# Table delivery robot with trays

**Who and why**
- A firm rents robots to restaurants by the month. Waiters lose time walking between kitchen and tables.
- Units move from site to site. They get bumped by chairs, leaned on and splashed.

**What it carries**
- Three open trays, 10 kg each, 30 kg in all.
- Each tray takes two 210 mm plates side by side. The lower two have 200 mm of clear height.
- Guests take dishes from either side or from behind.
- Touch screen with a picture of at least 200 mm diagonal.

**How it moves**
- 0.7 m/s on level floors. Climbs 5 degree ramps and crosses 10 mm sills bevelled 1 in 3 or gentler, fully loaded.
- At most 550 mm wide and 1,300 mm high. Turns within a 700 mm circle.
- At most 42 kg empty, so that two people can carry it.
- 24 V, 60 W mean draw, six hours a charge.

**Safety and surroundings**
- Indoors, IP20. A spilled drink must not reach the electronics.
- Emergency stop to ISO 13850. One person can push a stopped robot aside.
- Going forward at full speed, it stops before a downward step that the map has missed.

**Must fit**
- The renter's charging docks: two flat contacts of 44 × 12 mm, centred 85 and 107 mm above the floor, with an infrared beacon at 140 mm. They supply 29.4 V, 4 A.

**Service**
- One technician changes the battery on site in ten minutes, with the robot standing.
- Trays come off by hand for washing.

**Business**
- 1,200 a year. Build cost at most €2,800.
- We assemble in house and have machining and sheet-metal cells. Regular suppliers cover castings, forgings, plastics, rubber, composites, extrusions, springs, finishing and electronics.

## Design

## What the restaurant asks of the machine

I take 35 kg empty, so 65 kg or 638 N loaded. These cases size it:

- **Ramp:** 638 × sin 5° = 56 N, plus 2% rolling drag of 13 N, makes 69 N.
- **Off-centre dishes:** 100 N at the rear edge of each upper tray.
- **Leaning:** 300 N on a tray's edge.
- **Loose masses inside:** knocks of 3 g.

## Open trays and a tight turn

| Choice | Taken | Alternative and why it loses |
|---|---|---|
| Tray support | One front column, trays reaching backward | Columns at both sides: stiffer, but they close the sides guests reach from |
| Drive axle | Under the middle of the base | 120 mm further back: the head's corner sweeps about 815 mm, over the 700 allowed |
| Sills | Drive wheels on sprung arms | Rigid wheels: front castors on a 10 mm sill lift the axle 10 × 168/306 = 5.5 mm, and both drive wheels hang |
| Sills, again | As above | Rocking beams joining castors and drive wheels: they work, but their pivots carry much of the 638 N |
| Drive | Bought hub motors | Geared motors: extra wheels, bearings and couplings, against the €2,800 aim |

The trays are 485 × 400 mm on a 290 mm pitch. Their corners lie 302 mm from the turning centre, a circle of 603 mm.

## A column that holds trays from one end

Two aluminium uprights of 20 × 40 mm stand 180 mm apart. Dishes at the rear edges of both upper trays give 2 × 100 N × 0.424 m = 85 N m, half to each upright. At a tapped hole that is about 12 MPa. Leaning adds 127 N m and makes it 30 MPa, against 170 yield. Stiffness matters more: the uprights let the top tray's rear edge sink by about 1.2 mm.

Steel channels 88 mm high tie the uprights to the deck. Bolts through them pull on a steel nut bar inside each upright, so the hollow section isn't crushed.

Each upper tray lies on two bearers welded to a hoop of 20 × 20 × 1.5 mm steel tube. Someone leaning with 300 N on the middle of the rear edge, 394 mm from the root, puts 59 N m into each leg. With its rounded corners the tube has 583 mm³: 59,000/583 = 101 MPa, against 235 yield. Dishes and leaning on a corner load one leg more: it, its weld and the root plate have to be worked out. The lowest tray sits in rubber cups on the base's lid and pulls off. The upper ones have four captive thumb screws each.

## Keeping the drive wheels on the floor

The 140 mm wheels turn at 95 rpm: π × 0.14 × 95/60 = 0.70 m/s. The ramp needs 69 × 0.07/2 = 2.4 N m a wheel, and the motors are rated at 5.

Each wheel trails 90 mm behind its pivot, so its own thrust presses it down. A 2.95 N/mm spring, squeezed 22.5 mm, pushes with 66 N at 134 mm from the pivot. That makes 99 N at the tyre, and the motor's weight adds 22 N. Two tyres press with about 240 N, so the ramp needs a friction of 0.29, or 0.24 with the thrust's help.

The wheel drops 10 mm and rises nearly 12. With the front castors on a 10 mm sill the tyres still press with about 170 N. Both pivots are reamed in one aluminium beam, which keeps the wheels parallel.

The front castors are soft, for edges. The rear ones are firm, against rearing. A roller 12.5 mm above the floor limits a forward tip. I estimate that the empty robot lifts its rear castors at 0.66 m/s² of braking, so normal stops are held to 0.5. An emergency stop at a friction of 0.5 brakes with about 91 N, and 91/35 = 2.6 m/s² can tip it onto the roller; whether that holds it has to be worked out.

## Seeing, stopping and being pushed

The lidar looks out of a slot round the front of the base. The slot's curved back wall leaves it about 218 degrees. A depth camera under it looks forward and up, at tables.

Two infrared sensors watch the floor 417 mm ahead of the trailing front castors. The near edge of their beam lands at least 327 mm ahead, even with the castors swivelled forward. Stopping takes 65 × 0.7²/2 = 16 J. Braking unloads the tyres by 56.5/90 of its own force, through the trailing arms. At a friction of 0.3 they hold 240 × 0.3/1.19 = 61 N, so about 263 mm, plus 21 mm for a 30 ms delay.

The emergency stop has two contacts. One makes the servo driver brake directly: fully loaded, a stop takes 0.5 s at a friction of 0.5, but 0.75 s at 0.3. The other cuts the motor supply after 0.65 s; cutting at once would lose the driver's braking. A resistor under the deck then loads the motors, which slows any speed that is left, and the robot can be pushed at a walk.

## Materials and processes at 1,200 a year

| Pieces | Material | Process |
|---|---|---|
| Skirts, hatch, ring, collar, column covers, head, trays | ABS | Injection moulding |
| Lid, battery runners | ABS sheet | Laser cutting |
| Floor plate, castor bridges | S235, 3 and 4 mm | Laser, bending, powder coat |
| Girders, cradle, straps, small brackets, rear panel; joining tabs | DC01 | Laser, bending; tabs flat and tapped |
| Head bracket, nut bars, axle clamps | S235 | Laser; bracket bent, bars tapped |
| Deck, board carrier, cross members | 6061-T6, 4 mm | Laser, anodising |
| Swing arms; pivot beam | 6061-T6 | Sawn and milled; sawn and reamed |
| Uprights | 6063-T6 | Extrusion, drilled |
| Tray supports | S235 tube, S355 plate | Bent, laser cut, welded |
| Posts, guide rods; pivot pins | 11SMnPb30; stainless 303 | Turning |
| Springs | Spring steel | Coiling |
| Roller; fork | TPU; PA6-GF30 | Injection moulding |
| Mats, pads, gaskets, rubber stops | Silicone, foam, natural rubber | Die cutting |
| Bump stops | Natural rubber | Moulding |
| Dock contacts; insulator | Brass; acetal | Laser cutting |
| Power board, controller | FR4 | Etching, soldering |

Thermoformed shells would need every opening trimmed and every screw seat glued in. Moulding brings both, and asks for draft, even walls and a few slides. The brackets stay laser cut, which needs no dies. One castor bridge serves both ends, and so does one battery strap. The deck weighs about 1.7 kg in aluminium; steel of the same thickness would add over 3 kg.

## Bought parts, cables and spills

Motors, driver, castors, battery, computer, sensors, display and stop button are bought. The motor leads leave through the hollow axles and rise through grommets, with slack for the arms. The head's loom climbs inside the column, tied to each cross member.

Tray floors are closed. Sponge seals close the lid and the roots of the tray supports, and the deck roofs the boards.

## Building it, and changing a battery

Running gear goes on the floor plate first, then castor bridges, battery and boards. The deck arrives with uprights and ring already on it. Lidar, covers, head and trays follow.

For a battery, six screws free the rear skirt. Four thumb screws then free the rear panel and strap, and the pack slides out backward.

## Check against the brief

- **Payload:** 10 kg a tray, by the sums above; to be tested.
- **Plates, clear height:** met; 476 mm inside the rim. Height is 260 mm under the hoops and 228 mm at the column.
- **Reach from three sides:** met; the column ends at the trays' front edge.
- **Screen:** met, 234 mm.
- **Speed, ramp:** met by calculation on dry floors; grip on wet ones has to be measured.
- **Sill:** to be tested. Loaded, the front castors sink about 4 mm, so the roller meets a 10 mm sill; it must sit higher or be shown to roll over.
- **Width, height, turning circle:** met; 520 over the bumper, 1,177 and 603 mm.
- **Mass:** to be weighed. I take 35 kg, but estimate that it could reach 37.6 kg as built, which leaves 4.4 kg for the brakes, guards and step sensors. At the full 42 kg the loaded robot weighs 72 kg, and its ramp force and braking distance grow by 72/65, or 11%.
- **Six hours at 60 W:** 24 V × 20 Ah = 480 Wh gives 8.0 h with a new pack, and still six at 75% of its capacity; to be tested. A 15 Ah pack would give exactly 6.0 h when new, with no reserve for ageing. The 60 W isn't shown: the electronics are rated at 30 W together, but the drive's draw has to be measured. The pack has 28 lithium-ion cells of 21 × 70 mm and 5 Ah, in two layers of up to 3 × 5, and I allow 3 kg for it.
- **Docks:** met; contacts and beacon receiver are at the given heights.
- **Downward step:** missed for shallow steps. The floor's range is 442 mm and the sensors switch at 560, so only drops of more than about (560 − 442) × sin 35° = 68 mm stop the robot. For those it needs about 284 mm of 327, or 263 × 72/65 + 21 = 312 mm at 72 kg; to be tested. The sensors look only forward, so stairs stay closed in the map. Narrow-beam sensors that report distance must replace them, so that the controller can tell a shallow step from the top of a ramp. How it allows for the robot's own tilt has to be worked out: front castors on a 10 mm sill lengthen the range by up to 43 mm, as a 25 mm step does. The smallest drop that the sensors catch in time has to be tested.
- **Emergency stop, pushing:** to be tested on level floors. ISO 13850 asks for at least performance level c, still to be worked out for stop input, timer and relay. On ramps the stop is missed: there is no friction brake, so with the supply cut the robot rolls down at walking pace and mustn't be left there. At 72 kg the ramp pulls with 62 N, so both drive wheels need spring-applied brakes that hold more than 62 × 0.07/2 = 2.2 N m each, with a hand release for pushing; they add cost and mass, must fit the 25 mm or so between motor and skirt, and their draw while driving must fit within the 60 W. Facing downhill, the tyres need a friction of 62/(240 − 62 × 56.5/90) = 0.31 to hold; to be tested.
- **IP20, spills:** IP20 is missed: beside each hub motor and castor some 30 mm stays open up to the boards, where a 12.5 mm ball mustn't pass. They need guards. Spills are to be tested, also at the rear skirt's vents.
- **Battery in ten minutes:** to be timed.
- **Trays off by hand:** to be tested. Fingers must turn the upper trays' thumb screws against nylon patches, which wear with each wash; they may need another lock.
- **Build cost:** not costed. Hub motors, shared pieces and bracketry without dies serve it.
- **Hard use:** to be tested. The skirt is rigid and would take knocks directly, so a self-adhesive strip of closed-cell sponge, 50 mm high and 20 mm thick, runs round its front half from side to side. It sits below the camera and between the two rows of side screws, and the rear skirt still comes off without it. It makes the base 480 + 40 = 520 mm wide, within the 550. The back stays bare for the dock. The head's glass reaches 13 mm further forward than the strip and would meet a wall first: it must move back or get a soft rim.

The model that follows still lacks the new step sensors, the brakes, the boards' guards and the change to the head, and can't be released without them.

design.py (build123d, millimetres) builds the pieces and their assembly, and ends with product, the parts list, where each made piece names the folder of its shop programs. Its other words: bodies: what moves as one, the first standing still; joins: how the copies of a body hold; joints: a tree, each at 0 in the pose drawn; stops: copies that meet at the end of a range; rolls: how it runs on the floor; springs: their two ends; order: each copy with the way it comes from, and how far; show: about six seconds of the product at work; along: threaded on before the wire is fixed; carries: the load of its use; yearly: how many are made in a year; spec: the ratings, loads, sizes and flows of such a product; drives: what moves each axis; tools: tool points with their payload; harnesses: wires and cables with their ends, holds and runs, cut to length. Part 1 of 3:

FILE: design.py
"""Three-tray restaurant delivery robot: a round two-wheel base, one front column and a screen head."""
import math
from functools import cache

from build123d import *


# Base shells
WALL, THICK_WALL, THIN_WALL, SEAM = 3, 3.5, 2.5, 0.3
DRAFT, EDGE_BEVEL = math.tan(math.radians(1)), 0.4
SKIRT_R, SKIRT_Z = 240, 38
BUMPER_T, BUMPER_Z = 20, (125, 175)  # between the rows of tab screws, and below the camera's scoop
SLOT_FLOOR, SLOT_ROOF = 208, 248.5
RING_GAP, RING_APRON = 1.5, 6  # the skirts hang on the floor plate and the ring on the deck; they lap with this play
FLOOR_RISE, ROOF_FALL = math.tan(math.radians(2.5)), math.tan(math.radians(2))
SLOT_WALL_Y, SLOT_WALL_R = -172, 277
SLOT_CENTRE = SLOT_WALL_Y + SLOT_WALL_R
SCOOP_Z, SCOOP_LEAN, SCOOP_FLAT, SCOOP_R, SCOOP_BLEND, SLOT_BLEND = 180, 30, 84, 65, 8, 3
EYES_X, EYES_Z, EYE = (-26, 3, 27), 186, (9, 6.5)
HATCH_X, HATCH_Z, HATCH_R = (157, 225), 217, 2
HATCH_SCREWS, HATCH_SCREW_Z, HATCH_GRIP = ((162, -116.5), (219, -55)), 232, 2
POD, POD_BODY, POD_Z, POD_PITCH = (49, 24), (45, 20), 270, 25
COLLAR_R, COLLAR_Z, COLLAR_TOP = 242.5, 294, 357
LUG_R, LUG_ANGLES, LUG_SEAT = 224, (-62, -13, 13, 62), SKIRT_Z + 0.3
TAB, TAB_PITCH, TAB_IN, SKIRT_TABS_Z, COLLAR_TAB_Z = (38, 16, 3), 24, 4.5, (110, 190), 328
RING_BOSS_R, RING_BOSS_ANGLES = 220, (0, 60, 120, 180, 230, 310)
REAR_WINDOW, REAR_WINDOW_Z, REAR_SCREW_PITCH = (62, 124), 127, 138
STRIP, STRIP_FITTED, KERB, KERB_FITTED, CUP_D = (9, 4), 2.8, (4, 3), 2.2, 13  # sponge seals and rubber cups of the lid

# Column and trays
COLUMN_W, COLUMN_SEAM, COLUMN_BACK, COLUMN_TOP = 238, -170, -159, 1138
TRAY, TRAY_R, TRAY_H, TRAY_RIM, TRAY_FLOOR, TRAY_RIB = (485, 400), 100, 15, 4.4, 4.5, 1.5
TRAY_Y, TRAY_PITCH = 42.5, 290
TRAYS_Z = [COLLAR_TOP + k * TRAY_PITCH for k in range(3)]
TRAY_PEGS, PEG, INSERT, MAT_T = (114, 95), (9, 2.6), (4, 4), 1
PEG_SEAT, PEG_SCREW_HOLE, RETAINER = (11, 3), 4, (8, 0.5)
UPRIGHT, UPRIGHT_X, UPRIGHT_Y, UPRIGHT_TOP = (20, 40), 90, -182, 1070
UPRIGHT_VOID, UPRIGHT_R = (12, 24), 1
UPRIGHT_FRONT, UPRIGHT_BACK = UPRIGHT_Y - UPRIGHT[1] / 2, UPRIGHT_Y + UPRIGHT[1] / 2
CROSS_Z, CROSS_PITCH, COLUMN_BOSS_X, LOOM_X = (450, 720, 980), 24, 68, -46
BACK_SCREWS_Z, NECK_SCREWS_Z = (420, 780, 1000, 1058), (1028, 1055)
LEDGE_SIZE, LEDGE_Z, LEDGE_BACK, LEDGE_DRAFT, STOP_Y = (154, 58), 1100, -97, 2, -121  # the stop button's ledge behind the head
HOOP, HOOP_WALL, HOOP_R, HOOP_LEG = 20, 1.5, 65, 305
ROOT, ROOT_DROP, ROOT_PITCH, BEARER = (204, 56, 5), 28.5, 32, (450, 40, 4)
ROOT_SLEEVE, GASKET_T = (12, 6.4, 5), 3  # the root plates stand outside the column's back, on sleeves and a gasket
ROOT_Y = UPRIGHT_BACK + ROOT_SLEEVE[2]

# Head, about the middle of its back; z is the way that the screen looks
HEAD, HEAD_T, HEAD_LEAN, HEAD_Y, HEAD_Z = (284, 171), 34, 30, -201, 1086
FACE_T, SCREEN, SCREEN_R = 2, (205, 113), 6
HEAD_RIM = HEAD_T - FACE_T - THIN_WALL
GRILLE, GRILLE_PITCH, GRILLE_HOLE = (18, 6), (4.8, 3.6), 2
PANEL, PICTURE_T = (215, 127, 5), 1
HEAD_SCREWS, WELL_H, NECK_X, NECK_Y, NECK_T, NECK_WINDOW = (129, 30), 12, 85, (12, 44), 3, 140
ANDROID, ANDROID_Y, ANDROID_Z, ANDROID_SCREWS = (124, 60), 40, 9, (58, 22)
SPEAKER, SPEAKER_X, SPEAKER_Y, SPEAKER_EARS, AERIAL_AT = (40, 18, 20), 21, -69, (12, 14), (108, 30)

# Running gear
WHEEL_D, TYRE_W, TRACK = 140, 44, 348
AXLE_D, AXLE_FLATS, AXLE_Z = 17, 13, WHEEL_D / 2
# All six wheels are sprung. Each drive wheel trails on a swing arm, so that its own thrust presses it down at a sill
ARM_W, ARM_X, ARM_Z, ARM_TAIL, ARM_LEG, ARM_ROOT = 30, 125, (46, 64, 86), 62, 22, 5
PIVOT_Y, PIVOT_Z, ROD_Y, SWING = -90, 56.5, 44, (-6.3, 7.5)
ARM_STEP, ROD_SLOT, AXLE_SLOT = (26, 75), (17, 13, ROD_Y + 1.2), 17.2
SPRING_WIRE, SPRING_D, SPRING_COILS, SPRING_FREE, SPRING_FITTED = 2.2, 26, 6, 65, 42.5  # 2.95 N a mm and 66 N as fitted
SPRING_SEAT, SPRING_Z = (27.5, ROD_Y + 0.5), 72.5
CLAMP, CLAMP_PITCH, CLAMP_WINDOW = (28, 52, 8), 32, (32, 24)
BEAM, BEAM_Y, BEAM_BORE, BEAM_SCREWS_X, SET_SCREW_X, END_PLAY = (30, 25), PIVOT_Y + 5, 48, (45, 95), 72, 0.2
PIN_D, PIN_PLAY, PIN_HEAD, PIN_L, PIN_GROOVE, BUSH_D, BUSH_L, BUSH_FLANGE = 12, 0.05, (17, 3), 77, (10, 6.2), 14, 12, (20, 1)
ROD_D, ROD_L, ROD_THREAD, ROD_RELIEF, TAP_DEEP = 10, 85, 14, (6.2, 3), 14
STOP, BUMP_STOP, STOP_WASHER = (24, 4), (17, 20, 26), (30, 8.4, 2)
CASTOR_X, CASTOR_Y, CASTOR_W, CASTOR_TYRE = 89, 153, 51, 13
CASTOR_D, CASTOR_H, TRAIL, CASTOR_STEM = 60, 80, 15, 20
# The front castors are soft, for edges: 15 N a mm, squeezed 4. The rear ones are firm, against rearing: 75 N a mm, squeezed 0.5
CASTOR_DROOP, CASTOR_BUMP, CASTOR_SPRING_D, CASTOR_POCKET, CASTOR_SLIDER = (3.5, 0), 6, (16, 14), (17, 23.5), (19, 16)
ROLLER, ROLLER_Y, ROLLER_Z, FORK, FORK_SCREW_X, FORK_BORE = (26, 15), -211, 25.5, (20.5, 35), 18, 4

# Chassis
FLOOR_R, FLOOR_T, FLOOR_Z, BRIDGE_T = 235, 3, SKIRT_Z + WALL, 4
FLOOR_TOP, BRIDGE_TOP = FLOOR_Z + FLOOR_T, CASTOR_H + BRIDGE_T
SHEET, PLATE = 2, 4  # steel brackets and aluminium plates
BRIDGE_Y, FOOT_X, FOOT_Y = (-168, -107), 166, (-118, -142)
POST, REAR_POST_Y, POST_D = (122, 122), 67, 16
DECK_R, DECK_Z = 230, 262
DECK_TOP, LID_Z = DECK_Z + PLATE, COLLAR_TOP - WALL
GIRDER_Z, GIRDER_BOLTS = (DECK_TOP + LID_Z) / 2, (-30, 0, 30)
FLANGE_X, GIRDER_SCREWS_Y, LID_SCREWS_Y = 87, (-142, 20, 175), (-100, 150)
NUT_BAR = (86, 21, 8)
GROMMET_D, DECK_GROMMETS, MOTOR_GROMMET_X = 30, ((LOOM_X, -128), (0, -82), (52, -122)), 78
BATTERY, BATTERY_PLUG_X, PAD_T, PAD_FITTED, CRADLE_T, STRAP_SCREWS = (124, 236, 56), -50, 6, 4.5, 1.5, (24, 135)
RUNNER, RUNNER_X = (24, 230, 3), 45
CRADLE_TOP = BRIDGE_TOP + CRADLE_T
BATTERY_Z = CRADLE_TOP + RUNNER[2]
STRAP_Y, STRAP_Z = BATTERY[1] / 2 + PAD_FITTED, BATTERY_Z + BATTERY[2] + PAD_FITTED
SPACER, REAR_SPACER, SPACER_L = (98, -117), (88, 42), 70
CARRIER_Z = BRIDGE_TOP + SPACER_L
CARRIER_TOP, BOARD_Z, BOARD_T, BOARD_R = CARRIER_Z + PLATE, CARRIER_Z + 12, 1.6, 3
COMPUTER, COMPUTER_Y, COMPUTER_SCREWS = (124, 84, 36), -72, (45, 48)
DRIVER, DRIVER_Y, DRIVER_SCREWS = (150, 97, 31), 71, (70, 42)
POWER, POWER_AT, POWER_SCREWS = (92, 140), (-146, 30), (42, 66)
CONTROL, CONTROL_AT, CONTROL_SCREWS = (64, 80), (146, 45), (28, 36)
RESISTOR, RESISTOR_AT, RESISTOR_PITCH = (49, 14, 15), (POWER_AT[0], 50), (39.7, 21.4)  # the braking resistor, in the HS50 case
RESISTOR_LUG, RESISTOR_TAG = (9, 6.6, 2), (35, 8)
CARRIER_TIES = {"link 1": (-28, 2), "link 2": (40, 2), "rear": (-66, 134), "docking": (66, 134), "battery": (-94, 134), "camera 1": (-20, -135), "camera 2": (40, -135), "cliff": (160, -22)}
MOTOR_TIE_Z, DECK_TIES = 215, {"lidar": (0, -132), "pod": (54, -151), "cliff": (24, -138), "right": (55, -66), "left": (-55, -66)}

# Sensors and controls
LIDAR_Y, LIDAR_W, LIDAR_LOW, LIDAR_WINDOW = -188, 64, 212.5, (49, 54)
LIDAR_DEEP, LIDAR_Z, LIDAR_TOP, LIDAR_SCREWS, LIDAR_FOOT_X = 58, 252, 295, (20, 12), 50
CAMERA, CAMERA_SCREW_X, CAMERA_FOOT = (80, 20, 20), 18, (15, -154)
CLIFF_X, CLIFF_Y, CLIFF_Z, CLIFF_DIP, CLIFF_W, CLIFF_SCREWS_Y = 68, -188, 257, 35, 16, (-203, -211)
CLIFF_WELL, CLIFF_WELL_Y, CLIFF_WINDOW, CLIFF_WINDOW_Y = (CLIFF_W + 0.6, 28), CLIFF_Y + 5, (16, 32), CLIFF_Y - 14  # in the deck and in the slot's roof
SERVICE_AT, SERVICE_TURN, SERVICE_SCREW_X, SERVICE_FOOT = (174, -74), 45, 15, (13, 17)
REAR_Y, REAR_FOOT, REAR_PROP_X = 233, (27, 212), 32
INSULATOR, INSULATOR_Z, INSULATOR_SCREW = (56, 54, 6), 96, 22
CONTACT, CONTACT_PITCH, STUD_X = (44, 12, 2), 22, 12
SWITCH_AT, SOCKET_AT, BEACON_Z = (-14, 170), (16, 170), 140
STOP_HOLE, STOP_KEY, SWITCH_HOLE, SWITCH_KEY = 22.3, (3.2, 12.95), 20.1, (2.2, 11)

CLEAR = {3: 3.4, 4: 4.5, 5: 5.5, 6: 6.6, 10: 11}
CLINCH_HOLE = {3: 4.2, 4: 5.4, 5: 6.4}
SUNK = {3: 6.72, 4: 8.96}  # heads of ISO 10642

UP, DOWN = (Align.CENTER, Align.CENTER, Align.MIN), (Align.CENTER, Align.CENTER, Align.MAX)
SIDES = (-1, 1)
SCOOP_AT = Pos(0, -SKIRT_R, SCOOP_Z) * Rot(90 - SCOOP_LEAN, 0, 0)
CAMERA_AT = SCOOP_AT * Pos(0, 9, -10 - CAMERA[2])
CLIFF_AT = Pos(0, CLIFF_Y, CLIFF_Z) * Rot(90 + CLIFF_DIP, 0, 0)
HEAD_AT = Pos(0, HEAD_Y, HEAD_Z) * Rot(90 - HEAD_LEAN, 0, 0)
LEDGE_ROOT = UPRIGHT_BACK - 1
STOP_AT = Pos(0, LEDGE_ROOT, LEDGE_Z + LEDGE_SIZE[1] / 2) * Rot(-LEDGE_DRAFT, 0, 0) * Pos(0, STOP_Y - LEDGE_ROOT)


def level(z):
    return Plane.XY.offset(z)


def facing(y):
    """The upright plane at y, with x to the right, z up and its normal forward."""
    return Plane.XZ.offset(-y)


def pair(x, *ys):
    return [(s * x, y) for y in ys for s in SIDES]


def four(x, y, about=(0, 0)):
    return [(about[0] + u, about[1] + v) for u, v in pair(x, -y, y)]


def polar(r, angles, start=0):
    return [(r * math.cos(math.radians(start + a)), r * math.sin(math.radians(start + a))) for a in angles]


def holes(plane, points, d, reach=6):
    """Holes that reach so far to each side of the plane."""
    with Locations(plane), Locations(*points):
        Cylinder(d / 2, 2 * reach, mode=Mode.SUBTRACT)


def keyed_hole(plane, d, key):
    """A panel hole with a keyway (width, reach from the middle) along the plane's x."""
    holes(plane, [(0, 0)], d)
    with Locations(plane), Locations((key[1] / 2, 0)):
        Box(key[1], key[0], 12, mode=Mode.SUBTRACT)


def countersinks(plane, points, size, reach=8):
    holes(plane, points, CLEAR[size], reach)
    with Locations(plane.offset(1)), Locations(*points):
        Cone(1, SUNK[size] / 2 + 1, SUNK[size] / 2, align=DOWN, mode=Mode.SUBTRACT)


def studs(plane, points, d, high, draft=DRAFT, mode=Mode.ADD):
    """Drafted bosses or cores that end at the plane with diameter d, and reach down from it."""
    with Locations(plane), Locations(*points):
        Cone(d / 2 + high * draft, d / 2, high, align=DOWN, mode=mode)


def pilots(plane, points, d, deep):
    studs(plane, points, d, deep, -0.55 * DRAFT, Mode.SUBTRACT)


def block(x, y, z, mode=Mode.ADD):
    """A box between the given ends."""
    with Locations((sum(x) / 2, sum(y) / 2, sum(z) / 2)):
        return Box(*(abs(b - a) for a, b in (x, y, z)), mode=mode)


def outline(points, plane=Plane.XY):
    return plane * Face(Wire.make_polygon(points))


def rounded(plane, size, r, inset=0):
    face = Face.make_rect(size[0] - 2 * inset, size[1] - 2 * inset)
    return plane * face.fillet_2d(r - inset, face.vertices())


def turned(points, mode=Mode.ADD):
    """A body round z, from (radius, z)."""
    return revolve(outline(points, Plane.XZ), Axis.Z, mode=mode)


def folded(path, t, y0, y1):
    """Sheet from y0 to y1 whose middle follows the path (x, z), bent to an inside radius of one thickness."""
    spots = [Vector(*p) for p in path]
    ways = [(b - a).normalized() for a, b in zip(spots, spots[1:])]
    turns = list(zip([ways[0], *ways], [*ways, ways[-1]]))
    out = [Vector(0, 0, 1).cross(a + b) * (t / 2 / (1 + a.dot(b))) for a, b in turns]
    face = outline([p + n for p, n in zip(spots, out)] + [p - n for p, n in zip(spots, out)][::-1])
    for p, n, (a, b) in list(zip(spots, out, turns))[1:-1]:
        inward = n if a.cross(b).Z > 0 else -n
        for corner, r in ((p + inward, t), (p - inward, 2 * t)):
            face = face.fillet_2d(r, [face.vertices().sort_by_distance(corner)[0]])
    return extrude(facing(y0) * face, y1 - y0, dir=(0, 1, 0))


# ---------------------------------------------------------------- base shells

def roof(r):
    return SLOT_ROOF - (SKIRT_R - r) * ROOF_FALL


def trim_under_roof():
    turned([(100, roof(100) - RING_GAP), (260, roof(260) - RING_GAP), (260, 400), (100, 400)], Mode.SUBTRACT)


def behind_slot(z0, z1, inset, taper=0):
    """The part of the base's plan that lies behind the lidar slot's wall."""
    with BuildPart() as plan:
        with BuildSketch(level(z0)):
            Circle(SKIRT_R - inset)
            with Locations((0, SLOT_CENTRE)):
                Circle(SLOT_WALL_R - inset, mode=Mode.INTERSECT)
        extrude(amount=z1 - z0, taper=taper)
    return plan.part


@cache
def skirt_body(inset, low=SKIRT_Z, high=SLOT_ROOF + 2):
    """The front half of the drum with the lidar slot and the camera's scoop, so far inside the skin."""
    r, edge = SKIRT_R - inset, SLOT_FLOOR - inset
    with BuildPart() as body:
        turned([(0, low), (r, low), (r, edge), (r - 100, edge + 100 * FLOOR_RISE), (0, edge + 100 * FLOOR_RISE)])
        split(bisect_by=facing(-SEAM / 2))
        with BuildSketch(Plane(SCOOP_AT * Pos(0, 0, SCOOP_R) * Rot(90, 0, 0))):
            SlotCenterToCenter(SCOOP_FLAT, 2 * (SCOOP_R + inset))
        extrude(amount=50, both=True, mode=Mode.SUBTRACT)
        if not inset:
            drum = body.faces().filter_by(GeomType.CYLINDER).sort_by(SortBy.AREA)[-1]
            fillet(drum.edges().filter_by(lambda e: SCOOP_Z - 1 < e.position_at(0.5).Z < edge - 1), SCOOP_BLEND)
            fillet(body.faces().filter_by(GeomType.CONE).edges().filter_by(lambda e: abs(e.position_at(0.5).Z - edge) < 1), SLOT_BLEND)
        add(behind_slot(low, high, inset).split(facing(-SEAM / 2)))
    return body.part


def tab_seats(r, heights, way):
    """Flat seats for the joining tabs at both ends of a half shell, with their countersunk holes."""
    for s in SIDES:
        for z in heights:
            seat = [(r - TAB_IN + 0.2, SEAM / 2), (r - 2, SEAM / 2), (r - 2, 20), (r - TAB_IN + 0.5, 32), (r - TAB_IN, 20)]
            loft([outline([(s * x, way * y, z + side * (9 + y * DRAFT)) for x, y in seat]) for side in SIDES], ruled=True)
    for place in tab_screws(r, heights, [way]):
        countersinks(Plane(place), [(0, 0)], 3)


def tab_screws(r, heights, ways=SIDES):
    return [Pos(s * (r - 0.5), way * TAB_PITCH / 2, z) * Rot(0, 90 * s, 0) for way in ways for z in heights for s in SIDES]


def trim_lower_edge():
    """Draft, from the middle of the wall to both sides."""
    crest = SKIRT_R - WALL / 2
    turned([(crest - 40, SKIRT_Z + 60 * DRAFT), (crest, SKIRT_Z), (crest + WALL, SKIRT_Z + 2 * EDGE_BEVEL), (crest + WALL, 0), (crest - 40, 0)], Mode.SUBTRACT)


def skirt_lugs(way):
    """Lugs that slide under the floor plate and bear on it with two lands. The front ones are forked for screws."""
    root = SKIRT_R - 1
    with BuildPart() as lugs:
        for x, y in polar(LUG_R, LUG_ANGLES, 90 * way):
            extrude(outline([(x - 9, y - 7 * way), (x + 9, y - 7 * way), (x + 13, y + 50 * way), (x - 13, y + 50 * way)], level(SKIRT_Z)), WALL, dir=(0, 0, 1))
        turned([(root - 40, FLOOR_Z - 60 * DRAFT), (root, FLOOR_Z), (root - 40, FLOOR_Z + 1)], Mode.SUBTRACT)
        for x, y in polar(LUG_R, LUG_ANGLES, 90 * way):
            for s in SIDES:
                block((x + 3 * s, x + 4.2 * s), (y - 6 * way, y + 45 * way), (FLOOR_Z - 1, FLOOR_Z))
            if way < 0:
                extrude(outline([(x - 2.8, y + 8), (x + 2.8, y + 8), (x + 2.5, y), (x - 2.5, y)], level(SKIRT_Z)), WALL, dir=(0, 0, 1), mode=Mode.SUBTRACT)
                holes(level(SKIRT_Z), [(x, y)], 5)
        Cylinder(root - 1, 100, mode=Mode.INTERSECT)
    return lugs.part


def hatch_opening(inset, back, mode):
    wide, place = HATCH_X[1] - HATCH_X[0], facing(back).shift_origin((sum(HATCH_X) / 2, back, HATCH_Z + 25))
    extrude(rounded(place, (wide, 50), HATCH_R, inset), 85, mode=mode)


def lidar_opening(high):
    """Its sides lean for the mould's shut-off."""
    half = LIDAR_W / 2 + 0.4
    side = [(half, SLOT_WALL_Y - 3), (half + 25 * 4 * DRAFT, SLOT_WALL_Y + 22)]
    with BuildPart() as opening:
        extrude(outline(side + [(-x, y) for x, y in side[::-1]], level(SLOT_FLOOR - 5)), high, dir=(0, 0, 1))
    return opening.part


def make_front_skirt():
    with BuildPart() as skirt:
        add(skirt_body(0))
        add(skirt_body(WALL, 0, 300), mode=Mode.SUBTRACT)
        split(bisect_by=facing(-SEAM / 2))
        trim_under_roof()
        add(lidar_opening(60), mode=Mode.SUBTRACT)
        hatch_opening(0, -45, Mode.SUBTRACT)
        with BuildSketch(facing(-225)):
            with Locations(*[(x, EYES_Z) for x in EYES_X]):
                Ellipse(EYE[0] / 2, EYE[1] / 2)
        extrude(amount=20, mode=Mode.SUBTRACT)
        for (x, y), edge, s in zip(HATCH_SCREWS, HATCH_X, SIDES):  # ears behind the hatch
            seat, z = y + HATCH_GRIP, (HATCH_SCREW_Z - 5, HATCH_SCREW_Z + 5)
            block((x - 4 * s, edge + 2.5 * s), (seat, seat + WALL), z)
            if s < 0:
                block((edge - 2.5, edge), (seat - 8, seat), z)
            studs(facing(seat + 7).reverse(), [(x, -HATCH_SCREW_Z)], 5, 5)
            pilots(facing(seat), [(x, HATCH_SCREW_Z)], 1.8, 7)
        add(skirt_lugs(-1))
        trim_lower_edge()
        tab_seats(SKIRT_R, SKIRT_TABS_Z, -1)
    return skirt.part


def half_drum(r, wall, low, high, way, bevel=EDGE_BEVEL):  # its edges are bevelled for draft
    with BuildPart() as half:
        turned([(r - wall, low), (r, low + bevel), (r, high - bevel), (r - wall, high)])
        split(bisect_by=facing(way * SEAM / 2), keep=Keep.TOP if way < 0 else Keep.BOTTOM)
    return half.part


def make_bumper():  # a soft strip round the front skirt; the rear skirt comes off without it
    return half_drum(SKIRT_R + BUMPER_T, BUMPER_T, *BUMPER_Z, -1, 0)


REAR_SCREWS = [(0, REAR_WINDOW_Z + s * REAR_SCREW_PITCH / 2) for s in SIDES]


def make_rear_skirt():  # the service cover: all its screws are reached while the robot stands
    window = facing(REAR_Y + 0.5).shift_origin((0, REAR_Y + 0.5, REAR_WINDOW_Z))
    with BuildPart() as skirt:
        add(half_drum(SKIRT_R, WALL, SKIRT_Z, SLOT_ROOF + 2, 1, 0))
        trim_under_roof()
        extrude(rounded(window, REAR_WINDOW, 6, -2), -4)
        extrude(rounded(window, REAR_WINDOW, 6), -10, mode=Mode.SUBTRACT)
        studs(facing(REAR_Y), REAR_SCREWS, 13, 5)  # screw wells
        studs(facing(REAR_Y + WALL), REAR_SCREWS, 9, 5, mode=Mode.SUBTRACT)
        holes(facing(REAR_Y), REAR_SCREWS, 5.5)
        with BuildSketch(facing(SKIRT_R)):  # vents
            with Locations(*pair(80, 200)), GridLocations(8, 0, 7, 1):
                SlotOverall(48, 3.5, rotation=90)
        extrude(amount=35, mode=Mode.SUBTRACT)
        add(skirt_lugs(1))
        trim_lower_edge()
        tab_seats(SKIRT_R, SKIRT_TABS_Z, 1)
    return skirt.part


def make_service_hatch():
    with BuildPart() as hatch:
        with BuildSketch(level(HATCH_Z)):
            with Locations((0, SLOT_CENTRE)):
                Circle(SLOT_WALL_R + 0.6)
                Circle(SLOT_WALL_R + 0.6 - 2, mode=Mode.SUBTRACT)
        extrude(amount=40)
        hatch_opening(SEAM, HATCH_SCREWS[1][1] + HATCH_GRIP, Mode.INTERSECT)
        trim_under_roof()
        for x, y in HATCH_SCREWS:
            studs(facing(y + HATCH_GRIP).reverse(), [(x, -HATCH_SCREW_Z)], 7.5, 18)
        with Locations((0, SLOT_CENTRE, HATCH_SCREW_Z)):
            Cylinder(SLOT_WALL_R + 0.6, 60, mode=Mode.INTERSECT)
        for x, y in HATCH_SCREWS:
            studs(facing(y).reverse(), [(x, -HATCH_SCREW_Z)], 4.5, 18, mode=Mode.SUBTRACT)
            holes(facing(y), [(x, HATCH_SCREW_Z)], 2.6)
    return hatch.part


RING_IN, RING_FOOT, RING_LIP, POD_WINDOW = SKIRT_R - WALL, SKIRT_R - 0.6, 6, (POD_BODY[0] + 0.4, POD_BODY[1] + 0.4)


def make_upper_ring():
    low, top = RING_FOOT, COLLAR_Z + RING_LIP
    with BuildPart() as ring:
        turned([(150, roof(150)), (low, roof(low)), (SKIRT_R, COLLAR_Z), (RING_IN + 1.7, COLLAR_Z), (RING_IN + 1.4, top), (RING_IN, top),
                (low - WALL, roof(low) + WALL), (150, roof(150) + WALL)])
        add(behind_slot(SLOT_ROOF, SLOT_ROOF - RING_APRON, WALL + RING_GAP, 1))  # apron inside the skirts
        add(behind_slot(SLOT_ROOF + 5, SLOT_ROOF - RING_APRON - 1, WALL + RING_GAP + 2, 1), mode=Mode.SUBTRACT)
        with BuildSketch(level(SLOT_ROOF)):
            with Locations((0, LIDAR_Y)):
                Circle(LIDAR_WINDOW[1] / 2 + 1)
            with Locations((0, SLOT_WALL_Y + 10)):
                Rectangle(LIDAR_W + 2, 26)
            with Locations(*pair(CLIFF_X, CLIFF_WINDOW_Y)):  # the cliff sensors look down through the slot
                RectangleRounded(*CLIFF_WINDOW, 4)
        extrude(amount=RING_APRON + 1, both=True, mode=Mode.SUBTRACT)
        for a in RING_BOSS_ANGLES[:4]:  # shelves for the bosses behind the slot
            extrude(outline([(RING_BOSS_R - 8, -7), (RING_IN - 1, -12), (RING_IN - 1, 12), (RING_BOSS_R - 8, 7)], level(SLOT_ROOF).rotated((0, 0, a))), 2.8, dir=(0, 0, 1))
        bosses = polar(RING_BOSS_R, RING_BOSS_ANGLES)
        studs(level(DECK_Z), bosses, 7.8, DECK_Z - SLOT_ROOF - 1)
        pilots(level(DECK_Z), bosses, 3.1, 11)
        with BuildSketch(facing(-230)):
            with Locations((0, POD_Z)):
                SlotOverall(*POD_WINDOW)
        extrude(amount=15, mode=Mode.SUBTRACT)
    return ring.part


def make_rear_collar():
    with BuildPart() as collar:
        add(half_drum(COLLAR_R, THICK_WALL, COLLAR_Z, COLLAR_TOP - 0.5, 1))
        tab_seats(COLLAR_R, [COLLAR_TAB_Z], 1)
    return collar.part


LID_R, LID_NOTCH = COLLAR_R - THICK_WALL - STRIP_FITTED, (UPRIGHT_X + 15, UPRIGHT_BACK + 1)
PEGS, LID_HOLES = four(*TRAY_PEGS, (0, TRAY_Y)), pair(FLANGE_X, *LID_SCREWS_Y)


def column_notch(grow=0):
    """Where the column passes through the lid."""
    return rounded(Plane((0, LID_NOTCH[1] - 50, 0)), (2 * LID_NOTCH[0], 100), 2, -grow)


def make_collar_lid():
    with BuildPart() as lid:
        Cylinder(LID_R, WALL, align=UP)
        extrude(column_notch(), WALL, mode=Mode.SUBTRACT)
        holes(Plane.XY, PEGS, CUP_D)
        countersinks(level(WALL), LID_HOLES, 3)
    return lid.part


def make_lid_seal():  # inside each half of the collar, squeezed by the lid's edge
    bore = COLLAR_R - THICK_WALL
    with BuildPart() as seal:
        add(tube(2 * bore, 2 * (bore - STRIP[1]), -STRIP[0], 0))
        split(bisect_by=facing(0))
    return seal.part


def make_column_seal():  # a kerb round the lid's notch, squeezed by the column's back
    with BuildPart() as seal:
        extrude(column_notch(KERB[0] - 0.5), KERB[1])
        extrude(column_notch(-0.5), KERB[1], mode=Mode.SUBTRACT)
        Cylinder(COLLAR_R - THICK_WALL + 0.5, KERB[1], align=UP, mode=Mode.INTERSECT)
    return seal.part


def make_joining_tab():
    with BuildPart() as tab:
        extrude(rounded(Plane.XY, TAB, 3), TAB[2])
        holes(Plane.XY, pair(TAB_PITCH / 2, 0), 3)
    return tab.part


# ---------------------------------------------------------------- column and trays

def column_body(inset, low, high, back=COLUMN_SEAM):
    """The column's plan: the collar's own arc in front, and drafted sides."""
    half = lambda y: COLUMN_W / 2 + 0.4 - inset + (y - COLUMN_SEAM) * DRAFT
    with BuildPart() as body:
        with BuildSketch(level(low)) as plan:
            Polygon((-half(-250), -250), (half(-250), -250), (half(back), back), (-half(back), back), align=None)
            Circle(COLLAR_R - inset, mode=Mode.INTERSECT)
            fillet(plan.vertices().group_by(Axis.Y)[0], 5 - inset)
        extrude(amount=high - low)
    return body.part


COLUMN_RELIEF = (COLLAR_R - THICK_WALL, 150, 2)
NECK = Plane(HEAD_AT).offset(-SEAM)
CROSS_FRONT = UPRIGHT_FRONT - PLATE


def make_column_front():
    with BuildPart() as cover:
        add(column_body(0, COLLAR_TOP - 1, COLUMN_TOP + 10))
        add(column_body(THICK_WALL, COLLAR_TOP - 1, COLUMN_TOP + 10, COLUMN_BACK), mode=Mode.SUBTRACT)
        split(bisect_by=NECK, keep=Keep.BOTTOM)
        split(bisect_by=level(COLUMN_TOP), keep=Keep.BOTTOM)
        with Locations((0, 0, COLLAR_TOP)):  # the sides lift off the lid for draft
            Cone(*COLUMN_RELIEF, align=UP, mode=Mode.SUBTRACT)
            Cylinder(COLUMN_RELIEF[0], 2, align=DOWN, mode=Mode.SUBTRACT)
        add(half_drum(COLLAR_R, THICK_WALL, COLLAR_Z, COLLAR_TOP, -1))
        seats, bosses = facing(CROSS_FRONT).reverse(), pair(COLUMN_BOSS_X, *(-z for z in CROSS_Z))
        studs(seats, bosses, 7.8, 25)
        pilots(seats, bosses, 3.1, 23.5)
        tab_seats(COLLAR_R, [COLLAR_TAB_Z], -1)
    return cover.part


def back_body(inset, low):
    """The shallow pan that closes the column behind, with the stop button's ledge."""
    with BuildPart() as body:
        with BuildSketch(facing(COLUMN_SEAM + SEAM)):
            with Locations((0, low)):
                Rectangle(COLUMN_W + 0.8 - 2 * inset, COLUMN_TOP - inset - low, align=(Align.CENTER, Align.MIN))
        extrude(amount=COLUMN_SEAM + SEAM - COLUMN_BACK + inset, taper=2)
        fillet(body.edges().group_by(Axis.Y)[-1].sort_by(Axis.Z)[1:], 6 - inset)
        root = facing(LEDGE_ROOT).shift_origin((0, LEDGE_ROOT, LEDGE_Z)).reverse()
        extrude(rounded(root, LEDGE_SIZE, 10, inset), LEDGE_BACK - LEDGE_ROOT - inset, taper=LEDGE_DRAFT)
        fillet(body.edges().group_by(Axis.Y)[-1], 6 - inset)
        fillet(next(wire for face in body.faces() for wire in face.inner_wires()).edges(), 1.5 + inset / 3)
    return body.part


def make_column_back():
    inner = COLUMN_W / 2 - THICK_WALL
    with BuildPart() as cover:
        add(back_body(0, COLLAR_Z))
        add(back_body(WALL, COLLAR_Z), mode=Mode.SUBTRACT)
        split(bisect_by=level(COLLAR_TOP + KERB_FITTED))
        for s in SIDES:  # ribs that line it up with the front cover
            for z in (380, 520, 690, 850, 1090):
                rib = [(inner - 6, UPRIGHT_BACK + 1), (inner - 3, COLUMN_SEAM - 5), (inner - 0.6, COLUMN_SEAM - 5), (inner, COLUMN_SEAM + SEAM), (inner + 2, COLUMN_SEAM + SEAM), (inner, UPRIGHT_BACK + 1)]
                loft([outline([(s * x, y, z + side * (0.9 + (y - UPRIGHT_BACK) * DRAFT)) for x, y in rib]) for side in SIDES], ruled=True)
        web = [(1, BACK_SCREWS_Z[-2] - 25), (-22, BACK_SCREWS_Z[-1] - 15), (-22, LEDGE_Z - 5), (1, LEDGE_Z + 18)]
        for x, _ in pair(LEDGE_SIZE[0] / 2 + 0.6, 0):  # webs that lead a blow on the stop button to the four upper screws
            loft([outline([(x + side * (0.95 + 0.6 * y * DRAFT), UPRIGHT_BACK + y, z) for y, z in web]) for side in SIDES], ruled=True)
        holes(facing(COLUMN_BACK), pair(UPRIGHT_X, *ROOT_SCREWS_Z), ROOT_SLEEVE[0] + 2)
        holes(facing(COLUMN_BACK), pair(UPRIGHT_X, *BACK_SCREWS_Z), 5.5)
        keyed_hole(Plane(STOP_AT.position), STOP_HOLE, STOP_KEY)  # IEC 60947-5-1 mounting hole
    return cover.part


def make_tray():
    lean = TRAY_H * DRAFT
    with BuildPart() as tray:
        extrude(rounded(Plane.XY, TRAY, TRAY_R), TRAY_H, taper=1)
        extrude(rounded(level(TRAY_H), TRAY, TRAY_R, TRAY_RIM - lean), TRAY_FLOOR - TRAY_H, taper=1.5, mode=Mode.SUBTRACT)
        fillet(tray.edges().group_by(Axis.Z)[-1], 0.8)
        with BuildSketch():  # cored underside with ribs
            RectangleRounded(TRAY[0] - 2 * WALL, TRAY[1] - 2 * WALL, TRAY_R - WALL)
            with GridLocations(TRAY_PEGS[0] / 3, 0, 11, 1):
                Rectangle(1.8, TRAY[1], mode=Mode.SUBTRACT)
            with GridLocations(0, TRAY_PEGS[1] / 2, 1, 7):
                Rectangle(TRAY[0], 1.8, mode=Mode.SUBTRACT)
            with Locations(*four(*TRAY_PEGS)):
                Circle(10.8, mode=Mode.SUBTRACT)
                Circle(9)
        extrude(amount=TRAY_RIB, mode=Mode.SUBTRACT)
        tips = level(-PEG[1]).reverse()  # it is held by four blind pegs, so that its floor stays closed
        studs(tips, four(*TRAY_PEGS), PEG[0], PEG[1] + TRAY_RIB)
        holes(tips, four(*TRAY_PEGS), INSERT[0], INSERT[1] + 1.2)
    return tray.part


def make_tray_mat():
    with BuildPart() as mat:
        extrude(rounded(Plane.XY, TRAY, TRAY_R, 5), MAT_T)
    return mat.part


# ---------------------------------------------------------------- head

def head_outline(z, inset=0):
    """The face's soft rectangle: one smooth curve a quarter."""
    a, b = HEAD[0] / 2 - inset, HEAD[1] / 2 - inset
    quarter = [(a, 0), (a, 0.72 * b), (0.98 * a, 1.02 * b), (0.79 * a, b), (0, b)]
    return Face(Wire([Edge.make_bezier(*[(u * x, v * y, z) for x, y in quarter]) for u in SIDES for v in SIDES]))


def head_body(inset, top=HEAD_RIM):
    with BuildPart() as body:
        loft([head_outline(z, inset + (HEAD_RIM - z) * 2 * DRAFT) for z in (inset, top)], ruled=True)
        fillet(body.edges().group_by(Axis.Z)[0], 3.5 - inset)
    return body.part


def grille():
    (n, rows), (du, dz) = GRILLE, GRILLE_PITCH
    return [((i - (n - 1 - j % 2) / 2) * du, 7 + j * dz) for j in range(rows) for i in range(n - j % 2)]


SPEAKER_SCREWS = [(s * SPEAKER_X + u, SPEAKER_Y + v) for s in SIDES for u, v in pair(*SPEAKER_EARS)]


def make_head_shell():
    with BuildPart() as shell:
        add(head_body(0))
        add(head_body(THIN_WALL, HEAD_T), mode=Mode.SUBTRACT)
        holes(facing(-HEAD[1] / 2), grille(), GRILLE_HOLE)
        studs(level(WELL_H), four(*HEAD_SCREWS), 10.5, WELL_H - 1)  # screw wells
        studs(level(WELL_H - THIN_WALL), four(*HEAD_SCREWS), 7, WELL_H, mode=Mode.SUBTRACT)
        holes(level(WELL_H), four(*HEAD_SCREWS), CLEAR[3])
        bosses = four(*ANDROID_SCREWS, (0, ANDROID_Y)) + SPEAKER_SCREWS
        studs(level(ANDROID_Z), bosses, 5.8, ANDROID_Z - 1)
        pilots(level(ANDROID_Z), bosses, 2.3, 7)
        holes(Plane.XY, pair(NECK_X, *NECK_Y), 5)
        extrude(rounded(Plane((LOOM_X, -32, 0)), (40, 52), 8), WALL, mode=Mode.SUBTRACT)  # cable way and vent
    return shell.part


BOSS_CORE = (3.4, 10)


def make_head_bezel():
    with BuildPart() as bezel:
        extrude(head_outline(HEAD_RIM, THIN_WALL + SEAM), 2.5, dir=(0, 0, -1))  # lip
        extrude(head_outline(HEAD_RIM, THIN_WALL + SEAM + 1.5), 2.5, dir=(0, 0, -1), mode=Mode.SUBTRACT)
        extrude(head_outline(HEAD_RIM), THIN_WALL, dir=(0, 0, 1))
        extrude(rounded(level(HEAD_RIM), PANEL, 2, -0.5), THIN_WALL, mode=Mode.SUBTRACT)
        studs(level(WELL_H).reverse(), four(*HEAD_SCREWS), 5.8, HEAD_RIM - WELL_H)
        pilots(level(WELL_H).reverse(), four(*HEAD_SCREWS), 2.3, 8)
        pilots(level(HEAD_RIM + THIN_WALL), four(*HEAD_SCREWS), *BOSS_CORE)
    return bezel.part


# ---------------------------------------------------------------- chassis

BRIDGE_SCREWS, LUG_SCREWS, RODS = pair(FOOT_X, *FOOT_Y, *(-y for y in FOOT_Y)), polar(LUG_R, LUG_ANGLES, -90), pair(ARM_X, ROD_Y)
REAR_POSTS, FLOOR_STANDOFFS, SPACERS = pair(FLANGE_X, REAR_POST_Y), pair(*REAR_SPACER), pair(*SPACER) + pair(*REAR_SPACER)
BEAM_SCREWS = [place for x in BEAM_SCREWS_X for place in pair(x, BEAM_Y + 8)]
POWER_HOLES, CONTROL_HOLES = four(*POWER_SCREWS) + pair(POWER_SCREWS[0], 0), four(*CONTROL_SCREWS)
BOARD_SCREWS = [(POWER_AT[0] + x, POWER_AT[1] + y) for x, y in POWER_HOLES] + four(*CONTROL_SCREWS, CONTROL_AT)
UNIT_SCREWS = four(*COMPUTER_SCREWS, (0, COMPUTER_Y)) + four(*DRIVER_SCREWS, (0, DRIVER_Y))
RESISTOR_HOLES = [(s * RESISTOR_PITCH[0] / 2, s * RESISTOR_PITCH[1] / 2) for s in SIDES]
RESISTOR_SCREWS = [(RESISTOR_AT[0] + x, RESISTOR_AT[1] + y) for x, y in RESISTOR_HOLES]
LIDAR_FEET, CLIFF_FEET = four(LIDAR_FOOT_X, LIDAR_SCREWS[1], (0, LIDAR_Y)), pair(CLIFF_X, *CLIFF_SCREWS_Y)
SERVICE = Pos(*SERVICE_AT, CARRIER_TOP) * Rot(0, 0, 90 + SERVICE_TURN)
SERVICE_FEET = [tuple((SERVICE * Pos(SERVICE_FOOT[1], s * SERVICE_FOOT[0])).position)[:2] for s in SIDES]


def tie_slots(points, high, turn=0):
    """Two slots with a bridge between them, for a cable tie."""
    for x, y in points:
        for s in SIDES:
            extrude(rounded(Plane(Pos(x, y) * Rot(0, 0, turn) * Pos(0, 6.5 * s)), (8, 4.5), 2), high, mode=Mode.SUBTRACT)

def make_floor_plate():
    with BuildPart() as plate:
        with BuildSketch() as plan:
            Circle(FLOOR_R)
            with Locations(*four(CASTOR_X, CASTOR_Y)):
                Circle(52.5, mode=Mode.SUBTRACT)
            with Locations(*pair(TRACK / 2 + 33.5, 0)):  # open to the edge: a hub motor slides out sideways
                RectangleRounded(120, WHEEL_D + 5, 8, mode=Mode.SUBTRACT)
            fillet(plan.vertices().filter_by(lambda v: abs(v.X) > 200), 6)
            with Locations(*pair(ARM_X, CLAMP_PITCH / 2)):  # the axle clamps dip in here as the wheels drop
                RectangleRounded(*CLAMP_WINDOW, 4, mode=Mode.SUBTRACT)
            with Locations(*four(58, 30)), GridLocations(0, 10, 1, 4):  # air inlets
                SlotOverall(28, 4, mode=Mode.SUBTRACT)
        extrude(amount=FLOOR_T)
        holes(Plane.XY, REAR_POSTS + RODS + BEAM_SCREWS, CLEAR[6])
        holes(Plane.XY, pair(ARM_X, -CLAMP_PITCH / 2), 16)  # a driver reaches the axle clamps from below
        holes(Plane.XY, BRIDGE_SCREWS, CLINCH_HOLE[5])
        holes(Plane.XY, LUG_SCREWS + pair(FORK_SCREW_X, ROLLER_Y) + pair(*REAR_FOOT) + FLOOR_STANDOFFS, CLINCH_HOLE[4])
    return plate.part


def hat(half, high, reach, t):
    """Path of a top-hat section: inside half width, inside height, half length over the feet."""
    right = [(half + t / 2, high + t / 2), (half + t / 2, t / 2), (reach, t / 2)]
    return [(-x, z) for x, z in right[::-1]] + right


def make_castor_bridge():
    """Carries the front castors. Turned round, it carries the rear ones."""
    tip = FOOT_X + 10
    with BuildPart() as bridge:
        folded(hat(FOOT_X - 18, CASTOR_H - FLOOR_TOP, tip, BRIDGE_T), BRIDGE_T, *BRIDGE_Y)
        chamfer(bridge.edges().filter_by(Axis.Z).group_by(Axis.Y)[0].filter_by(lambda e: abs(e.center().X) > FOOT_X), 14)
        holes(level(BRIDGE_TOP - FLOOR_TOP), pair(CASTOR_X, -CASTOR_Y), CLEAR[10])
        holes(level(BRIDGE_TOP - FLOOR_TOP), pair(POST[0], -POST[1]), CLEAR[6])
        holes(level(BRIDGE_TOP - FLOOR_TOP), pair(*SPACER) + pair(STRAP_SCREWS[0], -STRAP_SCREWS[1]) + pair(*CAMERA_FOOT), 4)
        holes(Plane.XY, pair(FOOT_X, *FOOT_Y), CLEAR[6])
    return bridge.part


def tapped_end(plane, size=6, pitch=1):
    """A blind tapped hole with its drilled run-out."""
    core = (size - pitch) / 2
    with Locations(plane):
        Cylinder(size / 2, TAP_DEEP, align=DOWN, mode=Mode.SUBTRACT)
        Cylinder(core, TAP_DEEP + 4, align=DOWN, mode=Mode.SUBTRACT)
    with Locations(plane.offset(-TAP_DEEP - 4)):
        Cone(0, core, 0.6 * core, align=DOWN, mode=Mode.SUBTRACT)


POST_L, REAR_POST_L = DECK_Z - BRIDGE_TOP, DECK_Z - FLOOR_TOP


def tapped_post(long):
    with BuildPart() as post:
        Cylinder(POST_D / 2, long, align=UP)
        chamfer(post.edges().filter_by(GeomType.CIRCLE), 0.5)
        tapped_end(level(long))
        tapped_end(Plane.XY.reverse())
    return post.part


def make_deck_post():
    return tapped_post(POST_L)


def make_rear_post():
    return tapped_post(REAR_POST_L)


def make_deck():
    """It also roofs the boards and cools the braking resistor."""
    with BuildPart() as deck:
        with BuildSketch():
            Circle(DECK_R)
            with Locations((0, LIDAR_Y - 20)):
                RectangleRounded(LIDAR_W + 6, LIDAR_DEEP + 46, 4, mode=Mode.SUBTRACT)
            with Locations(*pair(CLIFF_X, CLIFF_WELL_Y)):  # the cliff brackets hang through, and are placed by the sides
                RectangleRounded(*CLIFF_WELL, 2, mode=Mode.SUBTRACT)
        extrude(amount=PLATE)
        holes(Plane.XY, DECK_GROMMETS, GROMMET_D)
        holes(Plane.XY, REAR_POSTS, CLEAR[6])  # these two place it
        holes(Plane.XY, four(*POST), 7)
        holes(Plane.XY, pair(FLANGE_X, *GIRDER_SCREWS_Y), CLEAR[5])
        holes(Plane.XY, polar(RING_BOSS_R, RING_BOSS_ANGLES), 5.2)
        holes(Plane.XY, LIDAR_FEET + CLIFF_FEET + RESISTOR_SCREWS, 3)
        tie_slots(DECK_TIES.values(), PLATE, 90)
    return deck.part


def make_board_carrier():
    with BuildPart() as carrier:
        with BuildSketch() as plan:
            Rectangle(2 * SPACER[0] + 20, 296)
            Rectangle(392, 208)
            fillet(plan.vertices(), 8)
            with Locations(*pair(REAR_PROP_X, REAR_Y - SHEET - 1)):  # props behind the rear panel
                RectangleRounded(10, 100, 2, align=(Align.CENTER, Align.MAX))
        extrude(amount=PLATE)
        holes(Plane.XY, pair(MOTOR_GROMMET_X, 0), GROMMET_D)
        holes(Plane.XY, SPACERS, CLEAR[5])
        holes(Plane.XY, REAR_POSTS, POST_D + 3)
        holes(Plane.XY, BOARD_SCREWS, CLINCH_HOLE[3])
        holes(Plane.XY, UNIT_SCREWS + SERVICE_FEET, 3)
        tie_slots(CARRIER_TIES.values(), PLATE)
    return carrier.part


GIRDER_X, GIRDER_HALF = UPRIGHT_X + UPRIGHT[0] / 2 + SHEET / 2, (LID_Z - DECK_TOP) / 2


def make_girder():
    """Gusset of one upright; it also carries the lowest tray. Turned over, it serves the other side."""
    z, x = GIRDER_HALF - SHEET / 2, FLANGE_X - GIRDER_X
    with BuildPart() as girder:
        folded([(-25, -z), (0, -z), (0, z), (-25, z)], SHEET, UPRIGHT_FRONT, 190)
        for s in SIDES:
            block((-30, 5), (UPRIGHT_FRONT, UPRIGHT_BACK + 3), (s * (z - 5), s * (z + 5)), Mode.SUBTRACT)
        holes(Plane.XY, [(x, y) for y in GIRDER_SCREWS_Y], CLINCH_HOLE[5], 50)
        holes(Plane.XY, [(x, REAR_POST_Y)], 13, 50)  # for a post's screw and its driver
        holes(Plane.XY, [(x, y) for y in LID_SCREWS_Y], CLINCH_HOLE[3], 50)
        holes(Plane.YZ, [(UPRIGHT_Y, h) for h in GIRDER_BOLTS], CLEAR[6])
        holes(Plane.YZ, [(y, 0) for y in (-20, 60, 140)], 40)
    return girder.part


ROOT_SCREWS_Z = [z - ROOT_DROP + s * ROOT_PITCH / 2 for z in TRAYS_Z[1:] for s in SIDES]
CROSS_SCREWS_Z = [z + s * CROSS_PITCH / 2 for z in CROSS_Z for s in SIDES]
UPRIGHT_TAPS = [(6, 1, ROOT_SCREWS_Z), (4, 1, BACK_SCREWS_Z), (5, -1, CROSS_SCREWS_Z + list(NECK_SCREWS_Z))]


def make_upright():
    with BuildPart() as upright:
        with BuildSketch():
            RectangleRounded(*UPRIGHT, UPRIGHT_R)
            RectangleRounded(*UPRIGHT_VOID, UPRIGHT_R, mode=Mode.SUBTRACT)
        extrude(amount=UPRIGHT_TOP - DECK_TOP)
        holes(Plane.YZ, [(0, GIRDER_HALF + h) for h in GIRDER_BOLTS], CLEAR[6], 12)
        for size, side, heights in UPRIGHT_TAPS:
            holes(facing(side * UPRIGHT[1] / 2), [(0, z - DECK_TOP) for z in heights], size, 12)
    return upright.part


def make_cross_member():
    with BuildPart() as member:
        extrude(rounded(Plane.XY, (CROSS_PITCH + 18, 2 * UPRIGHT_X + UPRIGHT[0]), 3), PLATE)
        holes(Plane.XY, four(CROSS_PITCH / 2, UPRIGHT_X), CLEAR[5])
        holes(Plane.XY, [(0, s * COLUMN_BOSS_X) for s in SIDES], 5.2)
        tie_slots([(0, s * LOOM_X) for s in SIDES], PLATE)
    return member.part


def side_view(place, v, back):
    """(y, z) of the point that lies v up a leaning face and so far behind it."""
    spot = (place * Pos(0, v, -back)).position
    return spot.Y, spot.Z


ALONG_Y = Rot(0, 0, 90)  # places a bracket whose section is drawn as seen from the side


def make_head_bracket():
    leg = UPRIGHT_FRONT - NECK_T / 2
    knee = (leg - side_view(HEAD_AT, 0, NECK_T / 2)[0]) / math.sin(math.radians(HEAD_LEAN))
    head = Plane(ALONG_Y.inverse() * HEAD_AT)
    with BuildPart() as bracket:
        folded([(leg, NECK_SCREWS_Z[0] - 10), side_view(HEAD_AT, knee, NECK_T / 2), side_view(HEAD_AT, NECK_Y[1] + 10, NECK_T / 2)], NECK_T, -100, 100)
        with BuildSketch(head):
            with Locations((0, -40)):
                RectangleRounded(NECK_WINDOW, 100, 4)
        extrude(amount=-60, mode=Mode.SUBTRACT)
        holes(head, pair(NECK_X, *NECK_Y), CLINCH_HOLE[4])
        holes(Plane.YZ.offset(leg), pair(UPRIGHT_X, *NECK_SCREWS_Z), CLEAR[6])
    return bracket.part


def make_tray_hoop():
    with BuildPart() as hoop:
        with BuildLine() as path:
            Line((HOOP_R, 0), (HOOP_R, HOOP_LEG))
            CenterArc((0, HOOP_LEG), HOOP_R, 0, 180)
            Line((-HOOP_R, HOOP_LEG), (-HOOP_R, 0))
        with BuildSketch(Plane.XZ):
            with Locations((HOOP_R, 0)):
                RectangleRounded(HOOP, HOOP, 2 * HOOP_WALL)
                RectangleRounded(HOOP - 2 * HOOP_WALL, HOOP - 2 * HOOP_WALL, HOOP_WALL, mode=Mode.SUBTRACT)
        sweep(path=path.wire())
    return hoop.part


# A tray's inserts land on steel 0.1 before its ribs do, so that its screws clamp only metal
BEARER_DROP = PEG[1] + RETAINER[1] + BEARER[2] - PEG_SEAT[1]
HOOP_DROP = BEARER_DROP + HOOP / 2


def make_root_plate():
    with BuildPart() as plate:
        extrude(rounded(Plane.XY, ROOT, 4), ROOT[2])
        holes(Plane.XY, four(UPRIGHT_X, ROOT_PITCH / 2), 7)
        holes(Plane.XY, pair(HOOP_R, ROOT_DROP - HOOP_DROP), 8)  # vents of the hoop
    return plate.part


def make_root_gasket():
    """Closed-cell sponge, squeezed by a third between a root plate and the column's back. It also holds the sleeves."""
    with BuildPart() as gasket:
        extrude(rounded(Plane.XY, ROOT, 4), GASKET_T)
        holes(Plane.XY, four(UPRIGHT_X, ROOT_PITCH / 2), ROOT_SLEEVE[0] - 0.5)
    return gasket.part


def make_tray_bearer():
    """Widest where it leaves the hoop."""
    quarter = [(HOOP_R - 25, 9), (HOOP_R - 5, BEARER[1] / 2), (TRAY_PEGS[0], BEARER[1] / 2), (BEARER[0] / 2, 6)]
    half = quarter + [(x, -y) for x, y in quarter[::-1]]
    with BuildPart() as bearer:
        extrude(outline(half + [(-x, -y) for x, y in half]), BEARER[2], dir=(0, 0, 1))
        fillet(bearer.edges().filter_by(Axis.Z), 5)
        holes(Plane.XY, pair(TRAY_PEGS[0], 0), PEG_SCREW_HOLE)
        holes(level(BEARER[2]), pair(TRAY_PEGS[0], 0), *PEG_SEAT)
    return bearer.part


def make_battery_cradle():
    """Lies on the two castor bridges. With the rear panel and the rear strap off, the battery slides out backward."""
    side, end = BATTERY[0] / 2 + PAD_T + CRADLE_T / 2, STRAP_SCREWS[1] + 8
    with BuildPart() as cradle:
        folded([(-side, 39), (-side, CRADLE_T / 2), (side, CRADLE_T / 2), (side, 39)], CRADLE_T, -end, end)
        for u, v in four(1, 1):
            block((u * (side - 4), u * (side + 4)), (v * 45, v * end), (0, 40), Mode.SUBTRACT)
        fillet(cradle.edges().filter_by(Axis.X).group_by(Axis.Z)[-1], 5)
        extrude(rounded(Plane.XY, (54, 200), 10), CRADLE_T, mode=Mode.SUBTRACT)
        holes(Plane.XY, four(*STRAP_SCREWS), CLEAR[5])
    return cradle.part


def make_battery_strap():
    wall, top = STRAP_Y + SHEET / 2, STRAP_Z - CRADLE_TOP + SHEET / 2
    with BuildPart() as strap:
        folded([(STRAP_SCREWS[1] + 8, SHEET / 2), (wall, SHEET / 2), (wall, top), (wall - 38, top)], SHEET, -39, 39)
        holes(Plane.XY, [(STRAP_SCREWS[1], s * STRAP_SCREWS[0]) for s in SIDES], 5)
    return strap.part


def make_nut_bar():
    """Stands inside an upright, so that its bolts clamp one solid wall."""
    with BuildPart() as bar:
        extrude(rounded(Plane.XY, NUT_BAR, 3), NUT_BAR[2])
        holes(Plane.XY, [(h, 0) for h in GIRDER_BOLTS], 6, NUT_BAR[2])
    return bar.part


def make_battery_runner():
    with BuildPart() as runner:
        extrude(rounded(Plane.XY, RUNNER, 5), RUNNER[2])
    return runner.part


def make_battery_pad():
    with BuildPart() as pad:
        extrude(rounded(Plane.XY, (76, 30), 5), PAD_T)
    return pad.part


def make_lidar_bracket():
    with BuildPart() as bracket:
        folded(hat(LIDAR_W / 2 + 4, LIDAR_TOP - DECK_TOP, LIDAR_FOOT_X + 7, SHEET), SHEET, -20, 20)
        holes(level(LIDAR_TOP - DECK_TOP), four(*LIDAR_SCREWS), CLEAR[3])
        with BuildSketch():  # slotted, to square the scan
            with Locations(*four(LIDAR_FOOT_X, LIDAR_SCREWS[1])):
                SlotOverall(5, 3.8, rotation=90)
        extrude(amount=SHEET, mode=Mode.SUBTRACT)
    return bracket.part


def make_camera_bracket():
    knee, foot = side_view(CAMERA_AT, -16, SHEET / 2), BRIDGE_TOP + SHEET / 2
    with BuildPart() as bracket:
        folded([(CAMERA_FOOT[1] + 9, foot), (knee[0], foot), knee, side_view(CAMERA_AT, 10, SHEET / 2)], SHEET, -26, 26)
        holes(level(foot), [(CAMERA_FOOT[1], s * CAMERA_FOOT[0]) for s in SIDES], CLEAR[4])
        holes(Plane(ALONG_Y.inverse() * CAMERA_AT), pair(CAMERA_SCREW_X, 0), CLEAR[3])
    return bracket.part


def make_cliff_bracket():
    """Hangs a sensor through the deck and aims it at the floor, over 400 ahead of the trailing front castors."""
    foot, middle = DECK_TOP + SHEET / 2, side_view(CLIFF_AT, 0, SHEET / 2)
    knee = side_view(CLIFF_AT, (foot - middle[1]) / math.cos(math.radians(CLIFF_DIP)), SHEET / 2)
    with BuildPart() as bracket:
        folded([(CLIFF_SCREWS_Y[1] - 5, foot), knee, side_view(CLIFF_AT, -7, SHEET / 2)], SHEET, -CLIFF_W / 2, CLIFF_W / 2)
        holes(level(foot), [(y, 0) for y in CLIFF_SCREWS_Y], CLEAR[3])
        holes(Plane(ALONG_Y.inverse() * CLIFF_AT), [(0, 0)], 8.4)
    return bracket.part


def make_service_bracket():
    z = HATCH_SCREW_Z - CARRIER_TOP
    with BuildPart() as bracket:
        folded([(SERVICE_FOOT[1] + 8, SHEET / 2), (SHEET / 2, SHEET / 2), (SHEET / 2, z + 10)], SHEET, -21, 21)
        holes(Plane.XY, [(SERVICE_FOOT[1], s * SERVICE_FOOT[0]) for s in SIDES], CLEAR[3])
        holes(Plane.YZ, pair(SERVICE_SCREW_X, z), CLEAR[3])
        extrude(rounded(Plane.YZ.shift_origin((0, 0, z)), (18, 10), 1.5), SHEET, mode=Mode.SUBTRACT)  # passes a USB-A plug
    return bracket.part


def make_rear_panel():
    y, foot, face = REAR_Y - SHEET / 2, FLOOR_TOP + SHEET / 2, Plane(ALONG_Y.inverse() * facing(REAR_Y).location)
    with BuildPart() as panel:
        folded([(REAR_FOOT[1] - 9, foot), (y, foot), (y, REAR_SCREWS[1][1] + 10)], SHEET, -36, 36)
        holes(level(foot), [(REAR_FOOT[1], s * REAR_FOOT[0]) for s in SIDES], CLEAR[4])
        keyed_hole(Plane(face * Pos(*SWITCH_AT) * Rot(0, 0, 90)), SWITCH_HOLE, SWITCH_KEY)
        holes(face, [SOCKET_AT, (0, BEACON_Z)], 12.2)
        holes(face, REAR_SCREWS, CLINCH_HOLE[4])
        holes(face, four(INSULATOR_SCREW, INSULATOR_SCREW, (0, INSULATOR_Z)), CLINCH_HOLE[3])
        with BuildSketch(face):
            with Locations((0, INSULATOR_Z)):
                RectangleRounded(40, 35, 5)
        extrude(amount=SHEET, mode=Mode.SUBTRACT)
    return panel.part


def make_contact_insulator():
    with BuildPart() as plate:
        extrude(rounded(Plane.XY, INSULATOR, 5), INSULATOR[2])
        holes(Plane.XY, four(INSULATOR_SCREW, INSULATOR_SCREW) + four(STUD_X, CONTACT_PITCH / 2), CLEAR[3], 8)
    return plate.part


def make_dock_contact():
    with BuildPart() as contact:
        with BuildSketch():
            SlotOverall(*CONTACT[:2])
        extrude(amount=CONTACT[2])
        holes(Plane.XY, pair(STUD_X, 0), 3)
    return contact.part


def bare_board(size, screws):
    with BuildPart() as board:
        extrude(rounded(Plane.XY, size, BOARD_R), BOARD_T)
        holes(Plane.XY, screws, 3.2)
    return board.part


def make_power_board():
    return bare_board(POWER, POWER_HOLES)


def make_motion_controller():
    return bare_board(CONTROL, CONTROL_HOLES)


# ---------------------------------------------------------------- suspension and roller

AXLE_SEAT, CLAMP_Z = AXLE_Z + AXLE_FLATS / 2, AXLE_Z - AXLE_FLATS / 2 - CLAMP[2]
